**Kick-off: gantry welding robot cell**

A maker of piling rigs welds its drilling masts by hand and turns them over with the crane. It needs a gantry welding robot cell: a six-axis arm that travels overhead, and a head and tail positioner that turns the mast. We expect to build 20 cells a year.

**The work**
- Masts are 7.2 m long, 680 mm wide over the guide rails and 525 mm deep. They weigh up to 2 t, with the centre of gravity up to 100 mm off the turning axis.
- The hall crane lowers each mast from straight above, so nothing may stand over it during loading.
- The torch must reach every long seam in the middle 5.4 m, leaning up to 45°.
- A tacked mast can lie 5 mm off its drawing. The wire must stay within 1 mm of the joint.
- A mast warms by about 50 K during welding.

**Ratings**
- Arm payload: 8 kg, with its centre of gravity up to 100 mm ahead of the flange and 50 mm aside.
- Travel: 300 mm/s. Turning: 12°/s.
- MAG welding at 350 A, 60 % duty, with wire from 250 kg drums (520 mm across, 850 mm tall).

**The hall**
- Indoors, with spatter and grinding dust.
- Mains are 380 V three-phase, fused at 63 A. Gas and air come out of the floor.
- The hall has its own fence. When it opens, automatic running must stop.
- A walkway at least 900 mm wide must stay free along one side of the mast.
- Wherever people stand above the floor, guard rails are to follow ISO 14122-3: 1,100 mm high, with toe boards.

**Delivery**
- No piece may be longer than 7.5 m, and no lift heavier than 3 t.

**Design reasoning**

## Keeping the air above the mast free

The crane rules out a fixed beam over the work. I compare the layouts at the brief's limits.

| Choice | Alternative | Why it loses | Taken |
|---|---|---|---|
| Gantry | Portal astride the mast | One of its floor rails lies in the walkway | One beam beside the mast, with a cantilever on its carriage |
| Columns | Two, 12.3 m apart | Sag grows eightfold, to about 9 mm | Three, 6.14 m apart |
| Beam section | Open profile | About a thousandth of the box's torsion constant | Closed box, 900 × 270 mm |
| Rail seats | Milled on the weldment | Their line is lost when the halves are bolted to the columns | Epoxy beds cast after erection |
| Wire and controls | On the floor | The wire conduit and the arm's motor cables must follow 11.3 m of travel | On decks that ride along |

Travel is 11.3 m. At the left end the deck's edge stands 180 mm beyond the headstock and 1.4 m beyond the mast. At the right end the arm passes the mast by 1.2 m.

## What the overhang does to beam and rails

J1 hangs 2,025 mm from the beam's centre line. Masses times levers give:
- stretched arm 490 kg m
- cantilever 250
- decks, railings with toe boards, torch cleaner and arm pad 255
- wire drum 195
- welding source and cooler 140
- controller 55

The sum is about 1,385 kg m, or 13.6 kN m.

The rails stand 800 mm apart, so this puts 17 kN on each, one down and one up. The carriage weighs about 1.6 t, 8 kN a rail. The back rail is therefore pulled up by about 9 kN, and plain wheels would lift off. Size 45 profile rails with three blocks each hold both ways.

At mid-span the beam sags 16,000 × 6,140³ / (48 × 210,000 × 3.2·10⁸) = 1.1 mm, taken as a simple span. It twists by 0.3 mrad, which is 0.6 mm at the arm. Together they exceed the 1 mm allowed at the wire, and the mast itself can lie 5 mm off, so a laser seam sensor rides beside the torch.

The beam is two halves of 6.49 m and about 1.7 t each, bolted over the middle column. The whole beam would break both delivery limits.

## Reaching round the far corner

The mast's corner lies 419 mm from the turning axis, and J1 is 605 mm from that axis in plan. With the torch leaning 45° from the far side, the wrist centre is 1.74 m from J2. The links (840 mm, then 1,100 with a 195 offset) reach 1.96 m. An arm with 1.4 m would fall short.

## Torque at each axis

Link masses are estimates: upper arm 25 kg, elbow 30, forearm 12, wrist 4, wire feeder 6.

| Axis | Drive | Needed | Rated |
|---|---|---|---|
| Travel | 2 kW, 40:1, rack | 1.6 t × 1 m/s² plus drag: 2 kN | 6.3 kN |
| J1 | 1 kW, 138:1 | 120 kg m² to full speed in 1 s: 440 N m | 330; peak 980 |
| J2 | 2.5 kW, 138:1 | stretched level: 800 N m | 870 |
| J3 | 1 kW, 132:1 | 200 N m | 268 |
| J4 | 400 W, 67:1 | 16 N m | 70 |
| J5 | 150 W, 60:1 | 8 kg × 182 mm plus the head: 16 N m | 19 |
| J6 | 150 W, 36:1 | 8 kg × 50 mm: 4 N m | 12 |
| Turn | 3 kW, 969:1 | 2 t × 100 mm plus the cradles: 2.8 kN m | 7.5 kN m |

J1 to J3 use hollow cycloidal reducers, so motor cables run through the joints, away from spatter. J4's spindle and the tool flange are hollow for the torch cable. Every servo has a brake.

## Holding and turning the mast

Each stock carries a slewing ring and a faceplate. Only the headstock is driven, and the mast carries the torque to the tail. The axis is 905 mm up, which leaves the cradle's corner about 200 mm above the floor.

The cheeks stand 700 mm apart, so the 680 mm mast drops between them onto one narrow seat at each end. A bar swings over it. Its two M24 screws at 200 N m press with 42 kN each, against 10 kN of hanging weight. The bar's stress at the tapped holes is 42 kN × 105 mm / 21,600 mm³ = 204 MPa.

The mast grows 7.2 m × 0.012 mm/m K × 50 K = 4.3 mm. The tail's end stop stands 6 mm off.

## Making twenty a year

No piece repays press or die tooling at this volume.

| Pieces | Material | Process | What it asks of the shape |
|---|---|---|---|
| Columns, beam, saddle, cantilever, stocks, cradles | S355 | Laser, flame or saw; most are welded | Flat plates and stock sections |
| Decks, railings, cleaner post | S235 | Saw, laser, tube bending; welded | Coped tube ends |
| Arm base, turret | Cast iron | Sand casting, machined | 1.5 to 2° draft, 3 mm stock |
| Upper arm, elbow, forearm, wrist head, battery box | A356 | Sand casting, machined | Cored rooms with openings, except in the wrist head |
| Wrist case | 6061-T6 | Milling | Three set-ups |
| Spur gears J2 to J4 | 16MnCr5 | Hobbed, hardened, ground | Run-out beside the teeth |
| J4 spindle, tool flange | 42CrMo4 | Turning | Seats on one axis |
| Cable tubes, thrust sleeves | C45 | Turning | Round parts |
| Caps, motor cover | PA12 | Nylon powder printing | Steel sleeves under screws |
| Torch insulator | Phenolic laminate | Turning | Blind pins, so no metal joins the two sides |

Bought: rails, racks, reducers, servos, slewing rings, bevel and hypoid sets, welding equipment, controller, energy chain.

## Current, cables and hoses

350 A at 60 % duty heats like 270 A, so the main weld leads are 70 mm². The return crosses the headstock's bare faceplate and a sprung brush, which spares the ring's balls. Mains, gas, air, the stop circuit and the headstock's motor cables use the energy chain. The source's 35 A and the controller's 20 A make 55 A.

## Erection and service

1. Level and anchor the columns, then bolt on and dowel the beam halves.
2. Cast the beds against lined-up masters; fit rails and racks.
3. Line up the stocks, cast their ring beds, fit rings, drive and cradles.
4. Lower the saddle, then the cantilever with its decks.
5. Build the arm from its base outward; the wrist is assembled aside.
6. Fit torch and harnesses.

Covers and hatches open the wrist motors' plugs and the stocks.

## Verdict on the brief

- **Free air for the crane:** met, with the carriage parked left.
- **Middle 5.4 m:** met. The cheeks cover 594 mm at each end, which leaves 6.0 m; seams behind them are finished by hand.
- **45° reach:** met in distance, 1.74 of 1.96 m; the arm's clearance round the mast is to be tested.
- **Wire within 1 mm, mast 5 mm off:** to be tested.
- **Heat growth:** 6 mm of room against 4.3; whether the clamped end slides evenly is to be tested.
- **Payload:** J3 to J6 meet it on rated torque. J2 has only 8 % in hand when stretched, before cables and hoses, so it is to be tested.
- **300 mm/s and 12°/s:** met; the motors allow 470 mm/s and 18°/s.
- **350 A, 250 kg drum:** met, with a 500 A source and a deck place for the drum. The cradle's back must be masked from paint where it meets the faceplate.
- **63 A supply:** met, 55 A.
- **Spatter and grinding dust:** not shown. The guide blocks and slewing rings have seals, but the rails and racks lie open; what covers they need has to be worked out before release.
- **Fence:** a two-channel input is provided; the stop is to be tested.
- **Walkway:** missed. It is wide enough, about 985 mm between the torch cleaner's shelf and the turning cradle, but floor ducts up to 50 mm high cross it and have to be stepped over. People can trip there, so before release both ducts must be let in flush with the floor, which costs two slots in the hall's concrete. Where the slots run and how the cables rise out of them has to be worked out for the hall's floor.
- **7.5 m and 3 t:** met, 6.49 m and about 1.7 t.
- **Guard rails:** missed. The railings are 1,100 mm high, with toe boards of 110 mm under them, but the decks' sides along the cantilever are open, and the cell brings no ladder. Before release those sides must be closed, and both decks need a ladder clear of the walkway. How a railing gets past the cables that cross the cantilever, and where the ladders and their gates go on decks that travel, has to be worked out.

Trade-offs I accept:
- Cables in the arm bend and twist hard at the ends of the ranges, and are wear parts. Whether they keep within their makers' limits for bending and twisting is still open; where they don't, the joints' ranges must be cut before release.
- J6's peak is held to 20 N m by the amplifier, for the sake of small bearings in the wrist.

One weak spot I don't accept: the clamp bar needs a torque wrench; it yields at about 330 N m. As it holds a 2 t mast upside down, no cell may go out until the bar's screws press through springs and meet a stop at 42 kN or less, however hard they are turned. A stronger bar alone would let them pinch the warm mast so tightly that its tail end can't slide. Still to be worked out are springs that stay within 42 kN although masts differ in depth, and the room for them, as only 15 mm lie between bar and mast.

The model doesn't have these last changes yet: its ducts lie on top of the floor, its decks are open along the cantilever and have no ladders, its rails and racks have no covers, and its clamp screws lack the springs and the stop.

The cell weighs an estimated 9.7 t without the mast.

design.py (build123d, millimetres) builds the pieces and their assembly, and ends with product, the parts list, where each made piece names the folder of its shop programs. Its other words: bodies: what moves as one, the first standing still; joins: how the copies of a body hold; joints: a tree, each at 0 in the pose drawn; stops: copies that meet at the end of a range; couples: gears, screws, belts and cables; cables: drawn only; order: each copy with the way it comes from, and how far; show: about six seconds of the product at work; stands: false if it is held, hung or bolted down; mounted: what a wall, door or bench holds; yearly: how many are made in a year; spec: the ratings, loads, sizes and flows of such a product; drives: what moves each axis; tools: tool points with their payload; harnesses: wires and cables with their ends, holds and runs, cut to length; tolerances: datums, sizes and fits that matter, by piece. Part 1 of 6:

FILE: design.py
"""Gantry welding robot cell: a six-axis arm hung from a travelling cantilever, over a head and tail positioner."""

import math
from bisect import bisect
from collections import defaultdict, namedtuple
from contextlib import contextmanager
from functools import cache
from itertools import accumulate

from build123d import *


# Gantry
GRIND = 0.5  # stock on plates that are ground flat
EDGE_BREAK, CORNER_R = 0.5, 3  # on cut edges and corners that a hand meets
# No machine takes the weldments. After erection, epoxy beds are cast on them against ground masters that are lined up by
# laser; a bed runs up to 3 thicker or thinner as the steel lies, and carries the datum shoulders
BED_T, BED_SHOULDER = 4.5, 5
SKIN_L, END_T = 2150, 20  # three lengths of plate to a beam section
SECTION_L = 3 * SKIN_L + 2 * END_T
BEAM_W, BEAM_Z, BEAM_H = 900, 2440, 270
TOP_T, WEB_T, BOTTOM_T, WEB_Y = 12, 10, 8, 442
WEB_H = BEAM_H - TOP_T - BOTTOM_T
RIB_H, RIB_Y, RIB_T = 60, 350, 8
SEAT_L, SEAT_W, SEAT_T, SEAT_GUSSET_PITCH = 700, 1060, 20, 250
COLUMN_W, COLUMN_D, COLUMN_WALL = 400, 600, 10
COLUMN_PITCH = SECTION_L - SEAT_L / 2
FOOT_L, FOOT_W, FOOT_T = 820, 1020, 25
HEAD_Z = BEAM_Z - 2 * SEAT_T
GUSSET_T, GUSSET_H = 10, 330
BEAM_TOP = BEAM_Z + BEAM_H
BAR_T = 20
RAIL_Z = BEAM_TOP + BAR_T + BED_T
RAIL_Y, RAIL_L, RAIL_SEAT_L, RAIL_PITCH = 400, 3150, 2100, 105  # size 45 profile rail, ISO 12090
RAIL_W, RAIL_H, BLOCK_H, BLOCK_PITCH = 45, 38, 60, 450
RACK_MODULE, RACK_TEETH, RACK_SIDE, RACK_PITCH_LINE = 3, 212, 29, 26
RACK_L = RACK_TEETH * RACK_MODULE * math.pi
STROKE, BUFFER_L, STOP_Y = 11300, 80, -200
CHAIN_Y, CHAIN_W, CHAIN_H, CHAIN_R, CHAIN_LINK = 660, 200, 70, 200, 100
CHAIN_FIXED_X, CHAIN_BEND_X = 550, 3950
TROUGH_X, TROUGH_Z, TROUGH_L, TROUGH_W, TROUGH_H, TROUGH_T = 450, 2580, 2000, 230, 120, 2

# Carriage; x is counted from the cantilever's middle
CARRIAGE_X = 1030
SADDLE_L, SADDLE_W, SADDLE_T = 1100, 940, 40 - GRIND
SADDLE_Z = RAIL_Z + BLOCK_H
SADDLE_TOP = SADDLE_Z + SADDLE_T
PAD_T = 30 - GRIND
BOOM_W, BOOM_H, BOOM_WALL, BOOM_TIP, BOOM_TAIL = 300, 400, 10, -2180, 320
BOOM_Z = SADDLE_TOP + PAD_T
ARM_Y = -2025
DRIVE_X, TRAVEL_TEETH, TRAVEL_RATIO = 390, 24, 40
DRIVE_Y = TRAVEL_TEETH * RACK_MODULE / 2
DECK_Z, DECK_T, EDGE, BEARER_W, BEARER_H = 3040, 3, 40, 60, 100
DECK_IN, BAY_X, DRUM_BAY_X = 220, 940, 1470
BAY_FRONT, BAY_STEP, BAY_BACK = -1890, -1150, -300
LEFT_X, LEFT_FRONT, LEFT_BACK = -940, -820, 520  # with standing room at the controller's door
RAILING_D, RAILING_WALL, RAILING_H, RAILING_R, RAILING_BARS = 32, 2, 1084, 65, (205, 610)  # the height is to the tube's axis
RAILING_SPANS = {"Wide": 680, "Middle": 600, "Narrow": 480}
POST_SIDE, POST_Y, POST_Z = 120, -655, 1000
DRUM_D, DRUM_H, DRUM_AT = 520, 850, (1165, -735)
SOURCE_AT, COOLER_AT, CONTROLLER_AT = (540, -1370), (480, -1700), (-510, -470)

# Arm, upright in its own frame: x forward, z along J1
J2_OUT, J2_UP, UPPER_L, ELBOW_UP, FORE_L, FLANGE_OUT = 75, 450, 840, 195, 1100, 75
POSE = {"J1": 0, "J2": -60, "J3": 61, "J4": 0, "J5": -51, "J6": 0}
LIMITS = {"J1": (-170, 170), "J2": (-90, 145), "J3": (-220, 80), "J4": (-190, 190), "J5": (-140, 140), "J6": (-270, 270)}
DRAFT, STOCK = 2, 3  # degrees on patterns; machining stock on castings
PRESS, SLIP = 0.04, 0.04  # interference of pressed seats; play of pilots
SHRINK, SEAT_FIT = 0.03, 0.02  # the rack and slewing pinions are keyed and shrunk on; bearing seats in aluminium are N7
RING_FIT, LEAD_IN = 0.01, 0.5  # bearing seats on shafts are k5; the chamfer at the mouth of a bored seat
SHIM_T = 0.5  # shims are picked from 0.3 to 0.8 to set a mesh
BASE_SIDE, BASE_FLANGE, BASE_BOLTS, BASE_H, BASE_HALF, BASE_REAR = 290, 22, 250, 190, 100, -156
J1_MOTOR_Z, BOX_D, BOX_Z, BOX_H, BOX_UNDER = 130, 250, 150, 40, 10
TURRET_FOOT, TURRET_NEAR, TURRET_FAR, WINDOW_Z = 241, -29, 34, 305
HUB_IN, HUB_FLOOR, HUB_MID, HUB_OUT = -80, -102, -121, -162
SHOULDER_R, ELBOW_HUB_R = 95, 70
ELBOW_NEAR, ELBOW_FAR, BARREL_REAR, BARREL_FRONT, BARREL_R = -42, 8, -14, 165, 77
GEAR_COVER_T, FORE_ROOT, FORE_END = 12, 181, 1000
HEAD_SIDE, HEAD_FRONT, CASE_IN, CASE_OUT, CASE_R = -52, 36, -54, -108, 54
HYPOID_OFFSET, J5_PINION_Y, J6_PINION_Y = 21, -80.5, -83.5
FEEDER_Z, FEEDER_FRONT, FEEDER_REAR, BRACKET_T, COLLAR_T = 90, -110, -480, 8, 3
ADAPTER_T, MOUNT_L, NECK_L, NECK_BEND, NOZZLE_L, NECK_D = 14, 240, 190, 22, 135, 24
CYCLOID_RATIO, J4_HEAD_RATIO, J5_RATIO, J6_RATIO = 59, 20, 60, 15

# Sections of the cast links: along, from and to across, from and to along the pull, fullness, parting
TURRET_ROWS = [(258, -92, 92, -62, 62, 2.2, 0), (280, -82, 96, -46, 46, 2.6, 0), (310, -66, 116, -38, 38, 3, 0),
               (348, -50, 146, -27, 31, 3.5, 0), (400, -37, 164, -24, 29, 4, 0), (440, -28, 170, -24, 29, 4, 0)]
UPPER_ROWS = [(x, y0, y1, -158, -84, 3.5, HUB_MID) for x, y0, y1 in (
    (0, -88, 88), (90, -110, 58), (180, -132, 16), (270, -149, -22), (420, -160, -48), (620, -153, -48),
    (720, -143, -38), (770, -134, -22), (810, -118, 8), (845, -92, 26), (885, -48, 15))]
NECK_ROWS = [(30, -56, 62, -36, 5, 3.5, 0), (70, -24, 84, -38, 6, 3.5, 0), (100, -10, 104, -42, 22, 3.5, 0),
             (130, -8, 126, -46, 42, 3.5, 0), (175, -8, 146, -50, 50, 3.5, 0)]
FORE_ROWS = [(FORE_ROOT - 8, -57, 57, -57, 57, 2), (300, -58, 58, -58, 58, 2), (560, -59, 59, -59, 59, 2),
             (620, -62, 58, -59, 59, 2.2), (690, -110, 46, -61, 61, 3.2), (740, -115, 2, -62, 62, 4),
             (800, -115, -46, -63, 63, 5), (850, -115, -48, -63, 63, 5), (FORE_END + 8, -115, -48, -63, 63, 5)]
FORE_ROOM_ROWS = [(205, -57, 57, -57, 57, 2), *FORE_ROWS[1:6], (800, -115, -49, -63, 63, 5),
                  (850, -115, -52, -63, 63, 5), (980, -115, -52, -63, 63, 5)]
UPPER_WALL, FORE_WALL = 9, 6

# Gear pairs: module, teeth of wheel and pinion, face width
Mesh = namedtuple("Mesh", "module wheel pinion width")
J1_MESH, J2_MESH, J3_MESH = Mesh(2, 56, 24, 14), Mesh(2, 56, 24, 20), Mesh(1.5, 58, 26, 16)
J4_MESH, J6_MESH, TURN_MESH = Mesh(1.5, 80, 24, 15), Mesh(1.5, 48, 20, 8), Mesh(6, 136, 24, 60)
BACKLASH, FINE_BACKLASH = 0.05, 0.006  # of the module, on each gear; the last stages of J4 and J6 are lapped in pairs and set close

# Servos and hollow cycloidal reducers, to their catalogue sizes
Servo = namedtuple("Servo", "label side length pilot circle screw shaft reach key grams torque brake rpm", defaults=(5000,))
SERVO_3000 = Servo("3 kW", 176, 230, 114.3, 200, 12, 35, 65, 10, 19000, 14.3, 22, 3000)
SERVO_2500 = Servo("2.5 kW", 100, 235, 95, 115, 6, 24, 45, 8, 8700, 7.96, 10)
SERVO_2000 = Servo("2 kW", 100, 200, 95, 115, 8, 19, 45, 6, 6600, 6.37, 8)
SERVO_1000 = Servo("1 kW", 80, 150, 70, 90, 6, 19, 35, 6, 3600, 3.18, 3.8)
SERVO_400 = Servo("400 W", 60, 125, 50, 70, 5, 14, 30, 5, 1700, 1.27, 1.3)
SERVO_150 = Servo("150 W", 40, 120, 30, 46, 4, 8, 25, 3, 750, 0.48, 0.5)
SERVO_SCREWS = {4: 12, 5: 16, 6: 20, 8: 25, 12: 35}
Reducer = namedtuple("Reducer", "outer flange spigot sink output height circle screw out_circle out_screw tube hub gear seat key grams torque")
BIG = Reducer(200, 40, 160, 15, 147, 55, 180, 8, 122, 12, 58, 75, 20, 14, 8, 16000, 890)
SMALL = Reducer(140, 30, 112, 12, 100, 42, 126, 6, 76, 10, 42, 55, 16, 11, 6, 6000, 268)
WHEEL_FIT = 0.02  # the input wheels slide onto keyed g6 hubs by hand, so no press loads a reducer's bearings
# DIN 471 rings by shaft: thickness, groove diameter and width, land beyond it, width of the back and at the lugs, room to spread
Circlip = namedtuple("Circlip", "thick groove slot land back lug room")
CIRCLIPS = {75: Circlip(2.5, 72, 2.65, 4.5, 7, 8.4, 94), 55: Circlip(2, 52, 2.15, 4.5, 5.4, 7.2, 72)}

# Positioner, in the frame of one stock: x toward the work from the front plate's face
WORK_Y, WORK_Z, HEADSTOCK_X, GIRDER_L, GIRDER_GAP = -2630, 905, -3230, 7200, 450
STOCK_W, STOCK_H, STOCK_FOOT_D, STOCK_TOP_D = 950, 1465, 700, 380
SOLE_T, FRONT_T, SIDE_T, BACK_T = 30, 25, 10, 8
FACE_D, FACE_T, FACE_CIRCLE, SLEW_H, SLEW_D, SLEW_CIRCLE = 1080, 30 - GRIND, 910, 80, 1070, 1030
FACE_X = BED_T + SLEW_H + FACE_T
FACE_BORE, PIN_SLOT = 200, 3
TURN_RATIO = 171
GIRDER_WEB, GIRDER_FOOT, GIRDER_TOP, GIRDER_BOTTOM = 290, 340, 280, -245
SHELF_Z, SHELF_T, BACKING_T, CLAMP_X, CLAMP_Z, CHEEK_Z = -295, 15, 20, 520, 295, 105
CHEEK_W, CHEEK_H, CLAMP_SIDE = 80, 260, 60
CHEEK_Y = GIRDER_FOOT + 10 + CHEEK_W / 2  # the crane lowers the work between the cheeks
GROWTH = 6  # the tailstock's end stop stands off so far, for the work to grow with heat

# Metric screws: pitch, clearance hole, cap head, key, counterbore
THREADS = {3: (0.5, 3.4, 5.5, 2.5, 6.5), 4: (0.7, 4.5, 7, 3, 8), 5: (0.8, 5.5, 8.5, 4, 10), 6: (1, 6.6, 10, 5, 11),
           8: (1.25, 9, 13, 6, 15), 10: (1.5, 11, 16, 8, 18), 12: (1.75, 13.5, 18, 10, 20), 16: (2, 17.5, 24, 14, 26),
           20: (2.5, 22, 30, 17, 33), 24: (3, 26, 36, 19, 40)}
FINE_THREADS = {18: (1,), 30: (1,)}  # of the limit switch and the thrust sleeves
THREADS |= FINE_THREADS
Pin = namedtuple("Pin", "name d length")
DOWEL, HEAVY_DOWEL, HUB_DOWEL = Pin("Dowel", 8, 40), Pin("Dowel 12x36", 12, 36), Pin("Diamond pin", 8, 20)
SMALL_DOWEL, FLANGE_DOWEL = Pin("Dowel 5x16", 5, 16), Pin("Flange pin", 6, 16)
HEX_HEADS = {16: 10, 20: 12.5, 24: 15}

X, Y, Z = Vector(1, 0, 0), Vector(0, 1, 0), Vector(0, 0, 1)
FLIP = Rot(180, 0, 0)
STANDING = (Align.CENTER, Align.CENTER, Align.MIN)


# ---------------------------------------------------------------- Patterns and features

def both(v):
    return (-v, v)


def grid(xs, ys):
    return [(x, y) for x in xs for y in ys]


def row(count, pitch, first=0):
    return [first + pitch * k for k in range(count)]


def polar(r, degrees):
    return (r * math.cos(math.radians(degrees)), r * math.sin(math.radians(degrees)))


def circle_of(count, d, start=0):
    return [polar(d / 2, a) for a in row(count, 360 / count, start)]


def flipped(spots):
    """The same spots, seen from the other side."""
    return [(x, -y) for x, y in spots]


def oblong(x0, x1, y0, y1):
    return [(x0, y0), (x1, y0), (x1, y1), (x0, y1)]


def centred(w, h):
    return oblong(*both(w / 2), *both(h / 2))


def facing(origin, normal, across=None):
    """A frame at origin whose z is normal and whose x is across."""
    return Plane(origin, x_dir=across or (Y if abs(normal.X) > 0.5 else X), z_dir=normal).location


def centres(mesh):
    return mesh.module * (mesh.wheel + mesh.pinion) / 2


# A machined feature, sunk from the frame `at` along its -z at each of `spots`.
# kind: face, pocket, seat (a bore that fits), drill, sink (flat counterbore), ream or tap.
# above: metal cleared over the frame; cored: the hole that is there before; run: a slot's length between centres.
Cut = namedtuple("Cut", "kind at d depth spots above cored run", defaults=(0, ((0, 0),), 0, 0, 0))


def tapped(at, size, depth, spots=((0, 0),)):
    return Cut("tap", at, size, depth, spots)


def cleared(at, size, depth, spots=((0, 0),)):
    return Cut("drill", at, THREADS[size][1], depth, spots)


def sunk(at, size, depth, spots):
    return Cut("sink", at, THREADS[size][4], depth, spots)


def reamed(at, depth, spots, pin=DOWEL):
    return Cut("ream", at, pin.d, depth, spots)


def faced(at, d, above=STOCK + 2, cored=0, run=0, spots=((0, 0),)):
    return Cut("face", at, d, 0, spots, above, cored, run)


def cutter(cut):
    """The room that one hole of a feature takes; it is drilled three pitches deeper than it is tapped, and 3 deeper than it is reamed."""
    r, point = cut.d / 2, math.tan(math.radians(31))
    if cut.kind in ("tap", "ream"):
        core, deep = pilot_drill(cut) / 2, cut.depth + 3 * (THREADS[cut.d][0] if cut.kind == "tap" else 1)
        return turned([(0, cut.above), (r, cut.above), (r, -cut.depth), (core, -cut.depth), (core, -deep), (0, -deep - core * point * (cut.d < 25))])
    if cut.kind == "drill":
        return turned([(0, cut.above), (r, cut.above), (r, -cut.depth), (0, -cut.depth - r * point)])
    if cut.kind == "chamfer":
        return turned([(0, 0), (r + LEAD_IN, 0), (r, -LEAD_IN), (0, -LEAD_IN)])
    if cut.kind == "seat":
        return turned([(0, cut.above), (r + LEAD_IN + cut.above, cut.above), (r, -LEAD_IN), (r, -cut.depth), (0, -cut.depth)])
    with BuildPart() as tool:
        with BuildSketch(Plane.XY.offset(-cut.depth)):
            SlotCenterToCenter(cut.run, cut.d) if cut.run else Circle(r)
        extrude(amount=cut.depth + cut.above)
    return tool.part


def pilot_drill(cut):
    """The drill that goes before a tap or a reamer."""
    return round(cut.d - (THREADS[cut.d][0] if cut.kind == "tap" else 0 if cut.kind != "ream" else 0.2 if cut.d < 13 else 0.5), 2)


def machine(cuts):
    for cut in cuts:
        tool = cutter(cut)
        add([cut.at * Pos(x, y) * tool for x, y in cut.spots], mode=Mode.SUBTRACT)


def block(x0, x1, y0, y1, z0, z1, edge=0, mode=Mode.ADD):
    solid = Solid.make_box(x1 - x0, y1 - y0, z1 - z0, Plane((x0, y0, z0)))
    add(solid.fillet(edge, solid.edges()) if edge else solid, mode=mode)


def rod(d, start, way, length, mode=Mode.ADD):
    add(Solid.make_cylinder(d / 2, length, Plane(start, z_dir=way)), mode=mode)


def turned(profile, cuts=()):
    """A body of revolution about z through (r, z) corners; a third number rounds that corner."""
    with BuildPart() as part:
        with BuildSketch(Plane.XZ) as sketch:
            Polygon(*[p[:2] for p in profile], align=None)
            for r, z, radius in (p for p in profile if len(p) == 3):
                fillet(sketch.vertices().sort_by_distance((r, z, 0))[0], radius)
        revolve(axis=Axis.Z)
        machine(cuts)
    return part.part


def sleeve(bore, outer, z0, z1, lead=0.5):
    """The profile of a ring with lead-in chamfers."""
    a, b = bore / 2, outer / 2
    return [(a + lead, z0), (b - lead, z0), (b, z0 + lead), (b, z1 - lead), (b - lead, z1), (a + lead, z1), (a, z1 - lead), (a, z0 + lead)]


def break_edges(part, across=Axis.Z):
    """Chamfers a plate's cut edges on both sides."""
    levels = part.edges().group_by(across)
    chamfer(levels[0] + levels[-1], EDGE_BREAK)


def plate(outline, thickness, cuts=(), windows=(), corner=0, dressed=False):
    """A flat piece on z = 0; windows are (x, y, width, height, corner radius). A dressed one has its cut edges broken."""
    with BuildPart() as part:
        with BuildSketch() as sketch:
            Polygon(*outline, align=None)
            if corner:
                fillet(sketch.vertices(), corner)
            for x, y, w, h, r in windows:
                with Locations((x, y)):
                    RectangleRounded(w, h, r, mode=Mode.SUBTRACT)
        extrude(amount=thickness, dir=Z)
        if dressed:
            break_edges(part)
        machine(cuts)
    return part.part


def gusset(width, height, toe=25, snipe=15):
    return plate([(snipe, 0), (width, 0), (width, toe), (25, height), (0, height), (0, snipe)], GUSSET_T, dressed=True)


Bar = namedtuple("Bar", "w h wall length mitre", defaults=(0,))


def sawn(bar, cuts=(), dressed=False):
    """A length of flat bar or hollow section along z; the far end may be mitred."""
    with BuildPart() as part:
        with BuildSketch():
            if bar.wall:
                RectangleRounded(bar.w, bar.h, 2 * bar.wall)
                RectangleRounded(bar.w - 2 * bar.wall, bar.h - 2 * bar.wall, bar.wall, mode=Mode.SUBTRACT)
            else:
                Rectangle(bar.w, bar.h)
        extrude(amount=bar.length + bar.w * bool(bar.mitre))
        if bar.mitre:
            split(bisect_by=Plane(Pos(0, 0, bar.length) * Rot(0, -bar.mitre, 0)), keep=Keep.BOTTOM)
        if dressed:
            break_edges(part)
        machine(cuts)
    return part.part


def boss(r, z0, z1, parting, edge=4):
    """A round cast boss along z that tapers both ways from the parting."""
    slope = math.tan(math.radians(DRAFT))
    return turned([(0, z0), (r - slope * (parting - z0), z0, edge), (r, parting), (r - slope * (z1 - parting), z1, edge), (0, z1)])


def draft_end(tip, outward, pull):
    """Leans the end of a pattern back from `tip` on the parting, toward both flasks."""
    for side in both(math.tan(math.radians(DRAFT))):
        split(bisect_by=Plane(tip, z_dir=outward + pull * side), keep=Keep.BOTTOM)


def along_y(x, z):
    return facing((x, 0, z), Y)


def along_x(y, z):
    return facing((0, y, z), X)


def section(x, y0, y1, z0, z1, n, mid, slope):
    """A link's outline at x. n: 2 is an ellipse, 6 nearly square. Both halves lean in from the parting."""
    y, half, edges = (y0 + y1) / 2, (y1 - y0) / 2, []
    for high in (z1 - mid, z0 - mid):
        lean = min(slope * abs(high), 0.6 * half)
        turns = [k * math.pi / 400 for k in range(401)]
        rise = [abs(math.sin(t)) ** (2 / n) if 0 < k < 400 else 0 for k, t in enumerate(turns)]
        fine = [Vector(x, y + (half - lean * r) * math.copysign(abs(math.cos(t)) ** (2 / n), math.cos(t)), mid + high * r) for t, r in zip(turns, rise)]
        run = [0, *accumulate((b - a).length for a, b in zip(fine, fine[1:]))]
        spots = [(bisect(run, s := run[-1] * k / 12) - 1, s) for k in range(1, 12)]
        points = [fine[0], *(fine[i] + (fine[i + 1] - fine[i]) * ((s - run[i]) / (run[i + 1] - run[i])) for i, s in spots), fine[-1]]
        ways = [Vector(0, -lean, way * high).normalized() * (run[-1] / 12) for way in (1, -1)]
        edges.append(Edge.make_spline(points, ways, parameters=list(range(13)), scale=False))
    return Wire(edges)


def even(rows):
    """Rows at even steps, on curves that pass through the given ones and never overshoot them."""
    steps = [math.hypot(b[0] - a[0], max(abs(v - u) for u, v in zip(a[1:5], b[1:5]))) for a, b in zip(rows, rows[1:])]
    rates = [[(v - u) / h for u, v in zip(a, b)] for a, b, h in zip(rows, rows[1:], steps)]
    slopes = [rates[0], *([2 * p * q / (p + q) if p * q > 0 else 0 for p, q in zip(a, b)] for a, b in zip(rates, rates[1:])), rates[-1]]
    out, count = [], min(max(round(sum(steps) / 30), 12), 26)
    for i in range(count):
        s, k = i * sum(steps) / (count - 1), 0
        while k < len(steps) - 1 and s > steps[k]:
            s, k = s - steps[k], k + 1
        t, h = s / steps[k], steps[k]
        out.append([(1 + 2 * t) * (1 - t) ** 2 * a + t * (1 - t) ** 2 * h * p + t * t * (3 - 2 * t) * b + t * t * (t - 1) * h * q
                    for a, b, p, q in zip(rows[k], rows[k + 1], slopes[k], slopes[k + 1])])
    return out


def lofted(rows, wall=0, at=Plane.XY):
    """A smooth cast body through rows; with a wall, the room inside it."""
    def neighbours(items):
        return [(items[max(k - 1, 0)], items[min(k + 1, len(items) - 1)]) for k in range(len(items))]

    rows = [(*r[:6], r[6] if len(r) > 6 else 0) for r in rows]
    rows = even([(r[0], *(r[i] + wall * math.hypot(1, (b[i] - a[i]) / (b[0] - a[0])) * (1 if i % 2 else -1) for i in range(1, 5)), *r[5:])
                 for r, (a, b) in zip(rows, neighbours(rows))])
    steep = [math.hypot(1, max(abs(b[1] - a[1]), abs(b[2] - a[2])) / (b[0] - a[0])) for a, b in neighbours(rows)]
    return Solid.make_loft([at * section(*r, math.tan(math.radians(1.5)) * s) for r, s in zip(rows, steep)])


def flank(module, teeth, radii, thinner):
    """(radius, half angle in degrees) along a 20 degree involute tooth."""
    pitch, pressure = module * teeth / 2, math.radians(20)
    half = (math.pi / 2 - thinner) * module / (2 * pitch) + math.tan(pressure) - pressure
    angles = [math.acos(min(pitch * math.cos(pressure) / r, 1)) for r in radii]
    return [(r, math.degrees(half - math.tan(a) + a)) for r, a in zip(radii, angles)]


def toothed(module, teeth, tip=1.0, root=1.25, thinner=BACKLASH):
    """The face of a spur gear, with a tooth on +x."""
    pitch = module * teeth / 2
    low, high = pitch - root * module, pitch + tip * module
    start = max(low, pitch * math.cos(math.radians(20)))
    side = flank(module, teeth, [start + (high - start) * f for f in (0, 0.1, 0.3, 0.6, 1)], thinner)
    edges, step, foot = [], 360 / teeth, side[0][1]
    for mid in row(teeth, step):
        up, down = [Vector(polar(r, mid - a)) for r, a in side], [Vector(polar(r, mid + a)) for r, a in side[::-1]]
        edges += [Edge.make_spline(up), Edge.make_three_point_arc(up[-1], polar(high, mid), down[0]), Edge.make_spline(down),
                  Edge.make_three_point_arc(polar(low, mid + foot), polar(low, mid + step / 2), polar(low, mid + step - foot))]
        if start > low:
            edges += [Edge.make_line(polar(low, mid - foot), up[0]), Edge.make_line(down[-1], polar(low, mid + foot))]
    return Face(Wire(edges))


# recess: how deep one side is turned out for a retaining ring
Spur = namedtuple("Spur", "module teeth width bore key hub thinner recess", defaults=(0, 0, BACKLASH, 0))
PINION_HUB, HUB_WALL, SET_SCREW_L = 12, 7, 6


def keyway_top(bore, key):
    """How far a DIN 6885 keyway reaches from the axis."""
    return bore / 2 + {3: 1.4, 5: 2.3, 6: 2.8, 8: 3.3, 10: 3.3, 18: 4.4}[key]


def keyed_bore(bore, key, z0, z1):
    rod(bore, (0, 0, z0), Z, z1 - z0, Mode.SUBTRACT)
    if key:
        block(0, keyway_top(bore, key), *both(key / 2), z0, z1, mode=Mode.SUBTRACT)


def keyed_shaft(d, key, z0, z1, key_from):
    rod(d, (0, 0, z0), Z, z1 - z0)
    block(0, keyway_top(d, key) - 0.3, *both(key / 2), key_from, z1 - 1)


def spur_blank(gear):
    a, b, w = gear.bore / 2, gear.module * (gear.teeth / 2 + 1), gear.width
    mouth, r = gear.recess - gear.hub, CIRCLIPS[gear.bore].room / 2 if gear.recess else a + HUB_WALL
    step = [(r, mouth), (r, 0)] if mouth else []
    return [(a + 0.5, mouth), *step, (b, 0), (b, w), (a + 0.5, w), (a, w - 0.5), (a, mouth + 0.5)]


def hub_tap(bore, z=-PINION_HUB / 2):
    """For the set screw that keeps a keyed pinion on its shaft."""
    return tapped(facing((0, bore / 2 + HUB_WALL, z), Y), 5, HUB_WALL + 1)


def spur_gear(gear):
    with BuildPart() as part:
        extrude(toothed(gear.module, gear.teeth, thinner=gear.thinner), amount=gear.width, dir=Z)
        if gear.hub:
            rod(gear.bore + 2 * HUB_WALL, (0, 0, 0), -Z, gear.hub)
        if gear.recess:
            rod(CIRCLIPS[gear.bore].room, (0, 0, 0), Z, gear.recess, Mode.SUBTRACT)
        keyed_bore(gear.bore, 0, -gear.hub, gear.width)
        chamfer([e for e in part.edges().filter_by(GeomType.CIRCLE) if math.isclose(e.radius, gear.bore / 2)], 0.5)
        keyed_bore(gear.bore, gear.key, -gear.hub, gear.width)
        if gear.hub:
            machine([hub_tap(gear.bore)])
    return part.part


def bevel_gear(mesh, teeth, hub_d, hub_end, thinner=BACKLASH):
    """A straight bevel gear on +z, with its apex at the origin and a tooth on +x."""
    m, mate = mesh.module, mesh.wheel + mesh.pinion - teeth
    heel, cone = Vector(m * teeth / 2, 0, m * mate / 2), math.atan2(teeth, mate)
    out, toe, pitch = Vector(math.cos(cone), 0, -math.sin(cone)), 1 - mesh.width / heel.length, heel.X / math.cos(cone)
    side = flank(m, 2 * pitch / m, [pitch + m * f for f in (-1.5, -0.6, 0, 0.5, 0.95)], thinner)
    points = [heel + out * (u - pitch) + Y * v for u, v in [polar(r, -a) for r, a in side] + [polar(r, a) for r, a in side[::-1]]]
    tooth = Solid.make_loft([Wire.make_polygon([p * f for p in points]) for f in (toe + 0.01, 0.99)], ruled=True)
    root, back = heel - out * 1.25 * m, heel - out * 3 * m
    with BuildPart() as part:
        add(turned([(0, root.Z * toe), (root.X * toe, root.Z * toe), (root.X, root.Z), (back.X, back.Z), (hub_d / 2, back.Z), (hub_d / 2, hub_end), (0, hub_end)]))
        with PolarLocations(0, teeth):
            add(tooth)
    return part.part


# ---------------------------------------------------------------- Standard parts and bought drives

@cache
def screw(standard, size, length):
    head, key = THREADS[size][2:4]
    with BuildPart() as part:
        add(turned([(0, 0), (size / 2, 0), (size / 2, 0.5 - length), (size / 2 - 0.5, -length), (0, -length)]))
        if standard == "ISO4017":
            with BuildSketch():
                RegularPolygon(head / 2, 6, major_radius=False)
            extrude(amount=HEX_HEADS[size])
        else:
            rod(head, (0, 0, 0), Z, size)
            with BuildSketch(Plane.XY.offset(size)):
                RegularPolygon(key / 2, 6, major_radius=False)
            extrude(amount=-0.55 * size, mode=Mode.SUBTRACT)
    return part.part


@cache
def plain_ring(bore, outer, width):
    return turned(oblong(bore / 2, outer / 2, 0, width))


@cache
def race_ring(seat, race, width):
    r, mid = race / 2, width / 2
    return turned([(seat / 2, 0), (r, 0), (r, 0.6 * mid), (r - 0.25 * mid, mid), (r, 1.4 * mid), (r, width), (seat / 2, width)])


@cache
def headless_screw(size, length):
    with BuildPart() as part:
        add(turned([(0, 0), (size / 2, 0), (size / 2, 0.6 - length), (size / 2 - 0.6, -length), (0, -length)]))
        with BuildSketch():
            RegularPolygon(size / 4, 6, major_radius=False)
        extrude(amount=-0.4 * length, mode=Mode.SUBTRACT)
    return part.part


@cache
def hex_nut(size, height=0):
    with BuildPart() as part:
        with BuildSketch():
            RegularPolygon(THREADS[size][2] / 2, 6, major_radius=False)
            Circle(size / 2, mode=Mode.SUBTRACT)
        extrude(amount=height or {16: 14.8, 20: 18}[size])
    return part.part


LOCK_NUT_W = 11


@cache
def shaft_nut(size, outer, face):
    """A DIN 981 lock nut, with its clamping face on top."""
    with BuildPart() as part:
        add(turned([(size / 2, 0), (outer / 2, 0), (outer / 2, LOCK_NUT_W - 2.5), (face / 2, LOCK_NUT_W), (size / 2, LOCK_NUT_W)]))
        with PolarLocations(outer / 2, 4):
            Box(5.5, 6.5, 30, mode=Mode.SUBTRACT)
    return part.part


@cache
def circlip(shaft):
    """A DIN 471 retaining ring as it sits in its groove, open toward +y."""
    c = CIRCLIPS[shaft]
    r = c.groove / 2
    with BuildPart() as part:
        with BuildSketch():
            with Locations((0, -c.back / 4)):
                Circle(r + 0.75 * c.back)
            Polygon(*oblong(*both(1.2 * c.lug), r - c.lug, r + c.lug - 1), align=None)
            Circle(r, mode=Mode.SUBTRACT)
            Polygon(*oblong(*both(2), 0, shaft), align=None, mode=Mode.SUBTRACT)
            with Locations(*grid(both(0.6 * c.lug + 1), [r + 0.4 * c.lug])):
                Circle(c.lug / 6, mode=Mode.SUBTRACT)
        extrude(amount=c.thick)
    return part.part


@cache
def eye_bolt(size, eye, length):
    """A DIN 580 lifting eye; its collar is as wide as its eye."""
    with BuildPart() as part:
        add(turned([(0, -length), (size / 2, -length), (size / 2, 0), (eye / 2, 0), (eye / 2, 0.2 * eye), (0.3 * eye, 0.35 * eye), (0, 0.35 * eye)]))
        with Locations((0, 0, 0.92 * eye)):
            Torus(0.7 * eye, 0.2 * eye, rotation=(90, 0, 0))
    return part.part


@cache
def insulating_bush(size, hole, length, collar, cup):
    """Keeps a screw off the piece that it holds: a shank in the hole, a collar under the washer, and a cup round the head."""
    a, b, c = size / 2 + 0.1, hole / 2 - 0.1, collar / 2
    rim = [(c, COLLAR_T + cup), (c - 1.5, COLLAR_T + cup), (c - 1.5, COLLAR_T)] if cup else [(c, COLLAR_T)]
    return turned([(a, -length), (b, -length), (b, 0), (c, 0), *rim, (a, COLLAR_T)])


@cache
def make_diamond_pin():
    """Clocks a hub that a spigot centres: its upper half is relieved along x, and bears on two lands."""
    r, half = HUB_DOWEL.d / 2, HUB_DOWEL.length / 2
    land = r - 0.01  # f7
    with BuildPart() as part:
        add(turned([(0, -half), (r - LEAD_IN, -half), (r, 1 - half), (r, 0), (land, 0), (land, half - 1), (r - LEAD_IN, half), (0, half)]))
        with BuildSketch():
            Circle(r + 1)
            Polygon((0.8 * r, 0), (0, 1.3 * r), (-0.8 * r, 0), (0, -1.3 * r), align=None, mode=Mode.SUBTRACT)
        extrude(amount=half, mode=Mode.SUBTRACT)
    return part.part


GROMMET_T = 3


@cache
def grommet(bore, run, wall):
    """A rubber bush with a lip, pushed into a round or slotted cable hole."""
    with BuildPart() as part:
        for grow, z, height, mode in ((2, -wall, wall, Mode.ADD), (4, 0, GROMMET_T, Mode.ADD), (0, -wall, wall + GROMMET_T, Mode.SUBTRACT)):
            add(Pos(0, 0, z) * cutter(faced(Pos(), bore + grow * GROMMET_T, height, run=run)), mode=mode)
    return part.part


def servo_flange(s):
    return SERVO_SCREWS[s.screw] - 1.5 * s.screw


def servo_holes(s):
    return circle_of(2 if s is SERVO_150 else 4, s.circle, 45)


def servo_sockets(s):
    """The mouths of the power and encoder sockets."""
    if s is SERVO_150:
        return [facing((x, 0, -s.length), -Z) for x in (-7, 10.5)]
    return [facing((s.side / 2 + (16 if s is SERVO_3000 else 13), -16, -f * s.length), -Y) for f in (0.7, 0.91)]


def servo_barrel(s, z0, z1):
    with BuildPart() as part:
        with BuildSketch(Plane.XY.offset(z0)):
            Rectangle(s.side, s.side)
            Rectangle(*[s.circle - THREADS[s.screw][2] - 2] * 2, rotation=45, mode=Mode.INTERSECT)
        extrude(amount=z1 - z0)
    return part.part


@cache
def servo_stator(s):
    with BuildPart() as part:
        with BuildSketch():
            RectangleRounded(s.side, s.side, s.side / 14)
        extrude(amount=-servo_flange(s))
        add(servo_barrel(s, -0.6 * s.length, -1))
        rod(s.pilot - SLIP, (0, 0, 0), Z, 2.5)
        rod(s.shaft + 0.1, (0, 0, 3), -Z, s.length, Mode.SUBTRACT)
        rod(0.55 * s.side + 1, (0, 0, -0.1 * s.length), -Z, 0.46 * s.length, Mode.SUBTRACT)
        machine([cleared(Pos(), s.screw, servo_flange(s), servo_holes(s))])
    return part.part


@cache
def servo_rotor(s):
    with BuildPart() as part:
        keyed_shaft(s.shaft, s.key, -0.88 * s.length, s.reach, 0.35 * s.reach)
        rod(0.55 * s.side, (0, 0, -0.1 * s.length - 0.2), -Z, 0.46 * s.length - 0.4)
        rod(0.6 * s.side, (0, 0, -0.68 * s.length), -Z, 4)  # brake disc
    return part.part


@cache
def servo_brake(s):
    with BuildPart() as part:
        add(servo_barrel(s, -0.82 * s.length, -0.6 * s.length))
        if s is not SERVO_150:
            block(s.side / 2 - 2, s.side / 2 + 25, -16, 13, -0.7 * s.length - 12, -0.7 * s.length + 12, 3)
        rod(s.shaft + 1, (0, 0, 0), -Z, s.length, Mode.SUBTRACT)
        rod(0.6 * s.side + 2, (0, 0, -0.68 * s.length + 0.3), -Z, 4.6, Mode.SUBTRACT)
    return part.part


@cache
def servo_encoder(s):
    r = min(s.circle - THREADS[s.screw][2] - 3, 0.92 * s.side) / 2
    with BuildPart() as part:
        add(turned([(0, -0.82 * s.length), (r, -0.82 * s.length), (r, -s.length, s.side / 12), (0, -s.length)]))
        if s is not SERVO_150:
            block(r - 6, s.side / 2 + 22, -16, 10, -0.91 * s.length - 9, -0.91 * s.length + 9, 3)
        rod(s.shaft + 1, (0, 0, 0), -Z, 0.88 * s.length + 1, Mode.SUBTRACT)
    return part.part


def case_holes(r):
    return circle_of(12, r.circle, 15)


def output_taps(r):
    return tapped(Pos(0, 0, r.height), r.out_screw, 2 * r.out_screw - 2, circle_of(16 if r is BIG else 8, r.out_circle))


def output_pin(r):
    return [(42, 0) if r is BIG else polar(r.out_circle / 2, 22.5)]


@cache
def reducer_case(r):
    """The pin ring, with the outer races of the angular contact pair."""
    a, s, top = r.output / 2 + 0.05, (r.spigot - SLIP) / 2, Pos(0, 0, r.flange)
    return turned([(a, -r.sink), (s - 0.5, -r.sink), (s, 0.5 - r.sink), (s, 0), (r.outer / 2, 0), (r.outer / 2, r.flange), (a, r.flange),
                   (a, 20.1), (a + 3, 20.1), (a + 3, 4.9), (a, 4.9)],
                  [cleared(top, r.screw, r.flange, case_holes(r)), sunk(top, r.screw, r.screw + 1, case_holes(r))])


@cache
def reducer_output(r):
    a, b, c = r.tube / 2, (r.output - SLIP) / 2, r.hub / 2 + 3.05
    return turned([(c, -r.sink), (b, -r.sink), (b, 5), (b + 3, 5), (b + 3, 20), (b, 20), (b, r.height - 0.5), (b - 0.5, r.height),
                   (a + 3, r.height), (a + 3, r.height - 3), (a, r.height - 3), (a, 15.1), (c, 15.1), (c, 5.1), (c + 2, 5.1), (c + 2, -5.1), (c, -5.1)],
                  [output_taps(r), reamed(Pos(0, 0, r.height), HUB_DOWEL.length / 2, output_pin(r), HUB_DOWEL)])


@cache
def reducer_input(r):
    """The hollow input shaft; its hub has a key, and a groove for a retaining ring."""
    a, b, c, shoulder, clip = r.tube / 2 + 1, (r.hub - WHEEL_FIT) / 2, r.hub / 2 + 3, -r.sink - 2, CIRCLIPS[r.hub]
    groove = shoulder - r.seat - clip.slot
    end = groove - clip.land
    with BuildPart() as part:
        add(turned([(a, end), (b - 0.5, end), (b, end + 1), (b, shoulder), (c, shoulder), (c, -5), (c + 2, -5), (c + 2, 5), (c, 5), (c, 15), (a, 15)]))
        add(Pos(0, 0, groove) * plain_ring(clip.groove, r.hub + 2, clip.slot), mode=Mode.SUBTRACT)
        block(b - 3, keyway_top(r.hub, r.key) - 0.3, *both(r.key / 2), shoulder - r.seat + 1, shoulder - 1)
    return part.part


# Coaxial gearheads: z = 0 is the mounting face, the output points to +z
Gearhead = namedtuple("Gearhead", "servo side flange barrel length pilot nose circle screw shaft reach key")
TRAVEL_HEAD = Gearhead(SERVO_2000, 142, 14, 115, 170, 100, 62, 165, 10, 32, 101, 10)
J4_HEAD = Gearhead(SERVO_400, 60, 7, 56, 85, 50, 6, 70, 5, 16, 40, 5)
TURN_HEAD = Gearhead(SERVO_3000, 280, 24, 240, 180, 160, 30, 330, 16, 60, 100, 18)


def gearhead_back(g):
    """Where the servo sits: turned an eighth, so that a driver reaches the gearhead's own screws."""
    return Pos(0, 0, -g.length) * Rot(0, 0, 45)


def gearhead_taps(g):
    return tapped(gearhead_back(g) * FLIP, g.servo.screw, 2 * g.servo.screw, servo_holes(g.servo))


@cache
def gearhead_case(g):
    with BuildPart() as part:
        with BuildSketch():
            RectangleRounded(g.side, g.side, g.side / 14)
        extrude(amount=-g.flange)
        rod(g.barrel, (0, 0, -1), -Z, g.length - 2)
        with BuildSketch(Plane(gearhead_back(g))):
            RectangleRounded(g.servo.side, g.servo.side, g.servo.side / 14)
        extrude(amount=2 * g.servo.screw)
        rod(g.pilot - SLIP, (0, 0, 0), Z, g.nose)
        rod(g.servo.pilot, (0, 0, -g.length), Z, 3, Mode.SUBTRACT)
        rod(g.servo.shaft + 14.1, (0, 0, -g.length), Z, g.servo.reach + 6, Mode.SUBTRACT)
        rod(g.shaft + 0.1, (0, 0, g.nose), -Z, g.nose + g.length, Mode.SUBTRACT)
        rod(0.7 * g.barrel + 1, (0, 0, -g.flange + 0.1), -Z, g.length - g.servo.reach - g.flange - 5.8, Mode.SUBTRACT)
        machine([cleared(Pos(), g.screw, g.flange, circle_of(4, g.circle, 45)), gearhead_taps(g)])
    return part.part


@cache
def gearhead_output(g):
    with BuildPart() as part:
        keyed_shaft(g.shaft, g.key, -g.flange - 1, g.reach, g.nose + 8)
        rod(0.7 * g.barrel, (0, 0, -g.flange), -Z, g.length - g.servo.reach - g.flange - 6)
        rod(g.servo.shaft + 0.2, (0, 0, -g.length), Z, g.servo.reach + 30.1, Mode.SUBTRACT)
    return part.part


@cache
def gearhead_input(g):
    with BuildPart() as part:
        rod(g.servo.shaft + 14, (0, 0, 5 - g.length), Z, g.servo.reach + 0.8)
        rod(g.servo.shaft, (0, 0, 5 - g.length), Z, g.servo.reach + 25)  # sun
        keyed_bore(g.servo.shaft, g.servo.key, -g.length, g.servo.reach + 1 - g.length)
    return part.part


Clamp = namedtuple("Clamp", "at bore height")


def clamp(foot, normal, along, bore, height=25):
    return Clamp(facing(foot, normal, along), bore, height)


def clamp_taps(clamps, depth=9):
    return [tapped(c.at, 6, depth) for c in clamps.values()]


def clamp_seats(clamps):
    """Spot-faced and tapped, on a cast face."""
    return [Cut("sink", c.at, 14, 0, above=4) for c in clamps.values()] + clamp_taps(clamps)


def socket_bosses(sockets):
    for at in sockets.values():
        add(at * Solid.make_cylinder(13, 12, Plane.XY.offset(-12)))


@cache
def cable_clamp(bore, height):
    """A cushioned clamp on an M6 post; the bundle runs along x, `height` over the face that it stands on."""
    with BuildPart() as part:
        rod(6, (0, 0, 0), -Z, 7)
        rod(12, (0, 0, 0), Z, height - bore / 2 - 0.5)
        rod(bore + 6, (-7, 0, height), X, 14)
        rod(bore, (-7, 0, height), X, 14, Mode.SUBTRACT)
    return part.part


# ---------------------------------------------------------------- Columns and beam

COLUMN_TUBE = Bar(COLUMN_W, COLUMN_D, COLUMN_WALL, HEAD_Z - FOOT_T)
COLUMN_WINDOW = (0, 0, COLUMN_W - 80, COLUMN_D - 80, 60)
ANCHOR_SPOTS = grid(both(350), both(450)) + grid([0], both(450)) + grid(both(350), [0])
SEAT_SPOTS = grid((*both(125), *both(315)), both(495))
SPLICE_SPOTS = grid([490], row(3, 75, 70))
SEAT_DOWELS, FOOT_JACKS = [(60, 495), (-60, -495)], grid(both(360), both(300))
RAIL_LENGTHS = {"Guide rail": RAIL_L, "Short guide rail": RAIL_L // 3, "Medium guide rail": 2 * RAIL_L // 3}
RACK_SPOTS, RACK_DOWELS = row(8, 250, 124), (249, 1749)
END_RACK_TEETH, END_RACK_SPOTS = 27, (32.5, 94.5)  # a short length joins the racks' ends across the beam's splice
RACK_START = END_RACK_TEETH * RACK_MODULE * math.pi / 2
END_RACK_HOLES = [RACK_START + s * x for s, x in grid(both(1), END_RACK_SPOTS)]
RACK_SCREW_Y, SEAT_GAP = 10 - RACK_PITCH_LINE, 2
RAIL_SEAT, RACK_SEAT = Bar(70, BAR_T, 0, RAIL_SEAT_L), Bar(30, BAR_T, 0, round(RACK_L) - SEAT_GAP)
END_RACK_SEAT = RACK_SEAT._replace(length=round(RACK_START) - SEAT_GAP)
END_STOP, LIMIT_FLAG = Bar(40, 100, 0, 150), Bar(60, 40, 0, 55)
TROUGH_ARM = Bar(40, 20, 0, 340)
TROUGH_SPOTS = grid((400, TROUGH_L - 600), both(60))
CHAIN_SPOTS = grid([CHAIN_FIXED_X - TROUGH_X - 12], both(70))


def rail_spots(length):
    return row(length // RAIL_PITCH, RAIL_PITCH, RAIL_PITCH / 2)


def rack_starts(side):
    return row(3, RACK_L, RACK_START if side > 0 else -RACK_START - 3 * RACK_L)


COLUMN_CLAMPS = {f"{name} {level}": clamp((x, COLUMN_D / 2, z), Y, Z, bore)
                 for name, x, bore in (("source", 100, 30), ("control", 0, 28), ("air", -100, 10), ("desk", -150, 20)) for level, z in (("high", 1850), ("low", 400))}
MIDDLE_TUBE_CUTS = clamp_taps(COLUMN_CLAMPS, COLUMN_WALL)
FOOT_EARTH = facing((250, 470, FOOT_T), Z, Y)
COLUMN_FOOT_CUTS = [cleared(Pos(0, 0, FOOT_T), 24, FOOT_T, ANCHOR_SPOTS), tapped(Pos(0, 0, FOOT_T), 20, FOOT_T, FOOT_JACKS), tapped(FOOT_EARTH, 8, FOOT_T)]
SEAT_PINS = reamed(Pos(0, 0, SEAT_T), SEAT_T, SEAT_DOWELS, HEAVY_DOWEL)
END_HEAD_CUTS = [tapped(Pos(0, 0, SEAT_T), 20, SEAT_T, SEAT_SPOTS), SEAT_PINS]
MIDDLE_HEAD_CUTS = [cut._replace(at=Pos(x, 0, SEAT_T)) for x, cut in grid(both(SEAT_L / 2), END_HEAD_CUTS)]
BEAM_SEAT_CUTS = [cleared(Pos(0, 0, SEAT_T), 20, SEAT_T, SEAT_SPOTS), SEAT_PINS]
BEAM_END_CUTS = [cleared(Pos(0, 0, END_T), 16, END_T, SPLICE_SPOTS)]
BAR_TOP = facing((0, BAR_T / 2, 0), Y, Z)
RAIL_SEAT_CUTS = [tapped(BAR_TOP, 12, BAR_T, grid(rail_spots(RAIL_SEAT_L), [0]))]
RACK_SEAT_CUTS = [tapped(BAR_TOP, 8, BAR_T, grid(RACK_SPOTS, [5])), reamed(BAR_TOP, BAR_T, grid(RACK_DOWELS, [5]))]
END_RACK_SEAT_CUTS = [RACK_SEAT_CUTS[0]._replace(spots=grid(END_RACK_SPOTS, [5]))]
END_STOP_CUTS = [tapped(facing((-20, 0, SADDLE_Z + 20 - BEAM_TOP), -X), 12, 40)]
TROUGH_ARM_CUTS = [tapped(facing((0, TROUGH_ARM.h / 2, CHAIN_Y - WEB_Y), Y, Z), 6, TROUGH_ARM.h, grid(both(60), [0]))]
CHAIN_TROUGH_CUTS = [cleared(Pos(0, 0, TROUGH_T), 6, TROUGH_T, TROUGH_SPOTS + CHAIN_SPOTS)]


@cache
def make_column_tube():
    return sawn(COLUMN_TUBE)


@cache
def make_middle_tube():
    return sawn(COLUMN_TUBE, MIDDLE_TUBE_CUTS)


@cache
def make_column_foot():
    return plate(centred(FOOT_L, FOOT_W), FOOT_T, COLUMN_FOOT_CUTS, [COLUMN_WINDOW], corner=20, dressed=True)


@cache
def make_end_head():
    return plate(centred(SEAT_L, SEAT_W), SEAT_T, END_HEAD_CUTS, [COLUMN_WINDOW], CORNER_R, dressed=True)


@cache
def make_middle_head():
    return plate(centred(2 * SEAT_L, SEAT_W), SEAT_T, MIDDLE_HEAD_CUTS, [COLUMN_WINDOW], CORNER_R, dressed=True)


@cache
def make_column_gusset():
    return gusset(190, GUSSET_H, toe=60)


@cache
def make_short_gusset():
    return gusset(135, GUSSET_H, toe=60)


@cache
def make_long_gusset():
    return gusset(470, GUSSET_H, toe=100)


@cache
def make_beam_seat():
    return plate(centred(SEAT_L, SEAT_W), SEAT_T, BEAM_SEAT_CUTS, [(0, 0, 520, 700, 80)], CORNER_R, dressed=True)


@cache
def make_seat_gusset():
    return plate([(22, 0), (80, 0), (80, 15), (16, 120), (0, 120), (0, 22)], GUSSET_T)


@cache
def make_beam_top():
    return plate(oblong(0, SKIN_L, *both(BEAM_W / 2)), TOP_T, dressed=True)


@cache
def make_beam_bottom():
    return plate(oblong(0, SKIN_L, *both(BEAM_W / 2)), BOTTOM_T, windows=[(SKIN_L / 2, 380, 14, 12, 5)], dressed=True)  # vent


@cache
def make_beam_web():
    return plate(oblong(0, SKIN_L, 0, WEB_H), WEB_T)


@cache
def make_beam_rib():
    return plate(oblong(0, SKIN_L, 0, RIB_H), RIB_T)


@cache
def make_diaphragm():
    half = WEB_Y - WEB_T
    with BuildPart() as part:
        with BuildSketch() as sketch:
            Polygon(*oblong(-half, half, 0, WEB_H), align=None)
            chamfer(sketch.vertices(), 15)
            with Locations((0, WEB_H / 2)):
                SlotOverall(560, 140, mode=Mode.SUBTRACT)
            with Locations(*grid(both(RIB_Y), [WEB_H])):
                RectangleRounded(RIB_T + 16, 2 * RIB_H + 16, 8, mode=Mode.SUBTRACT)
        extrude(amount=RIB_T)
    return part.part


@cache
def make_beam_end():
    half = BEAM_W / 2
    return plate([(-half, 0), (half, 0), (half, 35), (525, 35), (525, 255), (half, 255), (half, BEAM_H), (-half, BEAM_H)], END_T, BEAM_END_CUTS,
                 corner=CORNER_R, dressed=True)


@cache
def make_rail_seat():
    return sawn(RAIL_SEAT, RAIL_SEAT_CUTS)


@cache
def make_rack_seat():
    return sawn(RACK_SEAT, RACK_SEAT_CUTS)


@cache
def make_end_rack_seat():
    return sawn(END_RACK_SEAT, END_RACK_SEAT_CUTS)

@cache
def make_end_stop():
    return sawn(END_STOP, END_STOP_CUTS)


@cache
def make_limit_flag():
    return sawn(LIMIT_FLAG)


@cache
def make_trough_arm():
    return sawn(TROUGH_ARM, TROUGH_ARM_CUTS)


@cache
def make_chain_trough():
    with BuildPart() as part:
        with BuildSketch(Plane.YZ):
            with Locations((0, TROUGH_H)):
                RectangleRounded(TROUGH_W, 2 * TROUGH_H, 2 * TROUGH_T)
                RectangleRounded(TROUGH_W - 2 * TROUGH_T, 2 * (TROUGH_H - TROUGH_T), TROUGH_T, mode=Mode.SUBTRACT)
            Rectangle(TROUGH_W, 2 * TROUGH_H, mode=Mode.INTERSECT)
        extrude(amount=TROUGH_L - 2)
        cut_faces = part.faces().filter_by(Plane.YZ) + part.faces().group_by(Axis.Z)[-1]
        chamfer(cut_faces.edges(), EDGE_BREAK)
        machine(CHAIN_TROUGH_CUTS)
    return part.part


@cache
def floor_anchor(grip, size):
    """A bonded stud with washer and nut, from the floor up."""
    with BuildPart() as part:
        rod(size, (0, 0, 0), Z, grip + 1.5 * size)
        rod(11 * size / 6, (0, 0, grip), Z, size / 6)
        with BuildSketch(Plane.XY.offset(grip + size / 6)):
            RegularPolygon(0.75 * size, 6, major_radius=False)
        extrude(amount=0.9 * size)
    return part.part


DUCT, DUCT_AT = Bar(100, 50, 2, 4200), Pos(-600, 600, 25) * Rot(0, 0, 36) * facing((0, 0, 0), -X)
TAIL_DUCT, TAIL_DUCT_AT = Bar(50, 30, 2, 6300), Pos(100, 1000, 15) * Rot(0, 0, -27) * facing((0, 0, 0), X)


@cache
def make_floor_duct():
    return sawn(DUCT)


@cache
def make_tail_duct():
    return sawn(TAIL_DUCT)


@cache
def make_buffer():
    return turned([(0, -25), (6, -25), (6, 0), (40, 0), (36, BUFFER_L, 10), (0, BUFFER_L)])


def rail_outline(play=0):
    half = RAIL_W / 2 + play
    side = [(half, 0), (half, 12), (half - 5, 17), (half - 5, 23), (half, 28), (half, RAIL_H - 3 + play), (half - 3, RAIL_H + play)]
    return side + [(-y, z) for y, z in side[::-1]]


@cache
def make_rail_bed():
    length = 3 * RAIL_SEAT_L
    with BuildPart() as part:
        block(0, length, *both(RAIL_SEAT.w / 2), 0, BED_T + BED_SHOULDER)
        block(0, length, *both((RAIL_W + SLIP) / 2), BED_T, RAIL_H, mode=Mode.SUBTRACT)
        machine([cleared(Pos(0, 0, BED_T), 12, BED_T, grid(rail_spots(length), [0]))])
    return part.part


@cache
def make_rack_bed():
    holes = [*END_RACK_SPOTS, *(x + u for x, u in grid(rack_starts(1), [*RACK_SPOTS, *RACK_DOWELS]))]
    return plate(oblong(0, RACK_START + 3 * RACK_L, -10, 10), BED_T, [cleared(Pos(0, 0, BED_T), 8, BED_T, grid(holes, [0]))])


@cache
def guide_rail(length):
    with BuildPart() as part:
        with BuildSketch(Plane.YZ):
            Polygon(*rail_outline(), align=None)
        extrude(amount=length)
        with Locations(*[(x, 0, RAIL_H) for x in rail_spots(length)]):
            CounterBoreHole(7, 10, 17)
    return part.part


BLOCK_TAPS = tapped(Pos(0, 0, BLOCK_H), 12, 18, grid(both(40), both(50)))


@cache
def make_guide_block():
    with BuildPart() as part:
        with BuildSketch(Plane.YZ):
            Polygon((-43, 9.5), (43, 9.5), (43, 38), (60, 42), (60, BLOCK_H), (-60, BLOCK_H), (-60, 42), (-43, 38), align=None)
            Polygon(*rail_outline(0.05), align=None, mode=Mode.SUBTRACT)
        extrude(amount=64, both=True)
        with BuildSketch(Plane.YZ.offset(64), Plane.YZ.offset(-85)):  # end seals
            Polygon(*oblong(-43, 43, 9.5, BLOCK_H - 2), align=None)
            Polygon(*rail_outline(0.2), align=None, mode=Mode.SUBTRACT)
        extrude(amount=21)
        rod(8, (85, 0, 49), X, 12)  # grease nipple
        machine([BLOCK_TAPS])
    return part.part


def rack(count, holes, cuts=()):
    m, slope = RACK_MODULE, math.tan(math.radians(20))
    pitch, half = math.pi * m, (math.pi / 4 + BACKLASH / 2) * m
    gap = [(-half - slope * m, m), (-half + slope * 1.25 * m, -1.25 * m), (half - slope * 1.25 * m, -1.25 * m), (half + slope * m, m)]
    teeth = [(x + u, v) for x in row(count, pitch, pitch / 2) for u, v in gap]
    top, spots = Pos(0, RACK_SCREW_Y, RACK_SIDE), grid(holes, [0])
    return plate([(0, -RACK_PITCH_LINE), (count * pitch, -RACK_PITCH_LINE), (count * pitch, m), *teeth[::-1], (0, m)], RACK_SIDE,
                 [cleared(top, 8, RACK_SIDE, spots), sunk(top, 8, 9, spots), *cuts])


@cache
def make_rack():
    return rack(RACK_TEETH, RACK_SPOTS, [reamed(Pos(0, RACK_SCREW_Y, RACK_SIDE), RACK_SIDE, grid(RACK_DOWELS, [0]))])


@cache
def make_end_rack():
    return rack(END_RACK_TEETH, END_RACK_HOLES)


CHAIN_Z = TROUGH_Z + TROUGH_T + CHAIN_H / 2
CHAIN_MOVING_X = CARRIAGE_X + 520
CHAIN_TAPS = tapped(facing((TROUGH_X, 0, -CHAIN_H / 2), -Z), 6, 8, CHAIN_SPOTS)
CHAIN_LANES = (("source", -45, 30), ("control", 0, 28), ("air", 45, 10), ("desk", 70, 20))
CHAIN_CLAMPS = {f"{name} fixed": clamp((CHAIN_FIXED_X - 40, y, 8 - CHAIN_H / 2), Z, X, bore) for name, y, bore in CHAIN_LANES}
END_LINK_T, END_LINK_Z = 8, CHAIN_Z + 2 * CHAIN_R + CHAIN_H / 2 + 0.2
END_LINK_TAPS = tapped(Pos(0, 0, END_LINK_T), 6, END_LINK_T, grid(both(30), (-72, 24)))
TOW_CLAMPS = {f"{name} towed": clamp((0, y, 0), -Z, X, bore) for name, y, bore in CHAIN_LANES}


def chain_pins():
    """(x, z) of each link's pin."""
    lower = [(x, 0) for x in range(CHAIN_FIXED_X, CHAIN_BEND_X, CHAIN_LINK)]
    bend = [(CHAIN_BEND_X + u, CHAIN_R + v) for u, v in (polar(CHAIN_R, a) for a in row(6, 30, -90))]
    return lower + bend + [(x, 2 * CHAIN_R) for x in range(CHAIN_BEND_X, CHAIN_MOVING_X - 1, -CHAIN_LINK)]


@cache
def make_energy_chain():
    pins, half, bars = chain_pins(), CHAIN_H / 2, []
    with BuildPart() as part:
        for y in both(CHAIN_W / 2 - 6):
            with BuildSketch(Plane.XZ.offset(y)):
                with Locations((CHAIN_BEND_X, CHAIN_R)):
                    Circle(CHAIN_R + half)
                    Circle(CHAIN_R - half, mode=Mode.SUBTRACT)
                    Rectangle(4 * CHAIN_R, 4 * CHAIN_R, align=(Align.MAX, Align.CENTER), mode=Mode.SUBTRACT)
                for x, z in (pins[0], pins[-1]):
                    Polygon(*oblong(x - 60, CHAIN_BEND_X, z - half, z + half), align=None)
                with Locations(*pins):
                    Circle(15, mode=Mode.SUBTRACT)
            extrude(amount=6, both=True)
        for (x0, z0), (x1, z1) in zip(pins, pins[1:]):
            link = Pos((x0 + x1) / 2, 0, (z0 + z1) / 2) * Rot(0, -math.degrees(math.atan2(z1 - z0, x1 - x0)), 0)
            bars += [link * Pos(0, 0, z) for z in both(half - 10) if z > 0 or z1 < 1.5 * CHAIN_R + 1]
        with Locations(*bars):  # the upper run has its inner crossbars only
            Box(70, CHAIN_W - 12, 5)
        block(CHAIN_FIXED_X - 60, CHAIN_FIXED_X, *both(CHAIN_W / 2 - 6), -half, 8 - half)
        machine([CHAIN_TAPS, *clamp_taps(CHAIN_CLAMPS, 8)])
    return part.part


@cache
def make_chain_pin():
    return turned(oblong(0, 15, -6, 6))


@cache
def make_chain_end_link():
    """The chain's moving end: a fork that pivots on the last link, and carries the strain relief."""
    half, pivot = CHAIN_W / 2 + 0.2, CHAIN_MOVING_X - CARRIAGE_X - TOW_AT[0]
    with BuildPart() as part:
        block(-45, 55, *both(half + 6), -CHAIN_H, END_LINK_T)
        block(-45, 55, *both(half), -CHAIN_H, 0, mode=Mode.SUBTRACT)
        for s in both(1):
            rod(36, (pivot, s * (half + 6), -CHAIN_H / 2), Y * s, 3)
        machine([END_LINK_TAPS, *clamp_taps(TOW_CLAMPS, END_LINK_T)])
    return part.part


# ---------------------------------------------------------------- Carriage

BLOCK_SPOTS = grid((-BLOCK_PITCH, 0, BLOCK_PITCH), both(RAIL_Y))
SADDLE_SCREWS = [(x + u, y + v) for x, y in BLOCK_SPOTS for u, v in BLOCK_TAPS.spots]
BOOM_SPOTS, BOOM_DOWELS = grid(both(205), row(4, 180, -290)), [(-205, -200), (205, 160)]
ARM_SPOTS, ARM_DOWELS = grid(both(BASE_BOLTS / 2), both(BASE_BOLTS / 2)), [(-80, BASE_BOLTS / 2), (80, -BASE_BOLTS / 2)]
SWITCH_AT, OILER_AT = (-500, 260), (-500, 0)
SWITCH_D, SWITCH_GAP = 18, 5  # M18 x 1 barrel, IEC 60947-5-2; it clears and senses the flags however thick the rail beds run
SWITCH_REACH = SADDLE_TOP - BEAM_TOP - LIMIT_FLAG.length - SWITCH_GAP
TOW_AT = (490, 280)
SADDLE_FACE = Pos(0, 0, SADDLE_T)
MESH_SLOT = 1  # the travel and J4 gearheads slide so far in a slot, where a screw sets the mesh and takes its thrust
PUSH_BLOCK, PUSH_AT, PUSH_SPOTS = Bar(70, 20, 0, 18), (DRIVE_X, DRIVE_Y + TRAVEL_HEAD.side / 2 + 16), grid(both(22), [0])
PUSH_TAP = tapped(facing((0, PUSH_BLOCK.h / 2, 9), Y), 8, PUSH_BLOCK.h)
PUSH_BLOCK_CUTS = [PUSH_TAP, cleared(Pos(0, 0, PUSH_BLOCK.length), 8, PUSH_BLOCK.length, PUSH_SPOTS)]
SADDLE_BORES = [Cut("pocket", SADDLE_FACE * Pos(DRIVE_X, DRIVE_Y) * Rot(0, 0, 90), TRAVEL_HEAD.pilot, SADDLE_T, cored=90, run=MESH_SLOT),
                tapped(SADDLE_FACE * Pos(DRIVE_X, DRIVE_Y), TRAVEL_HEAD.screw, 20, circle_of(4, TRAVEL_HEAD.circle, 45))]
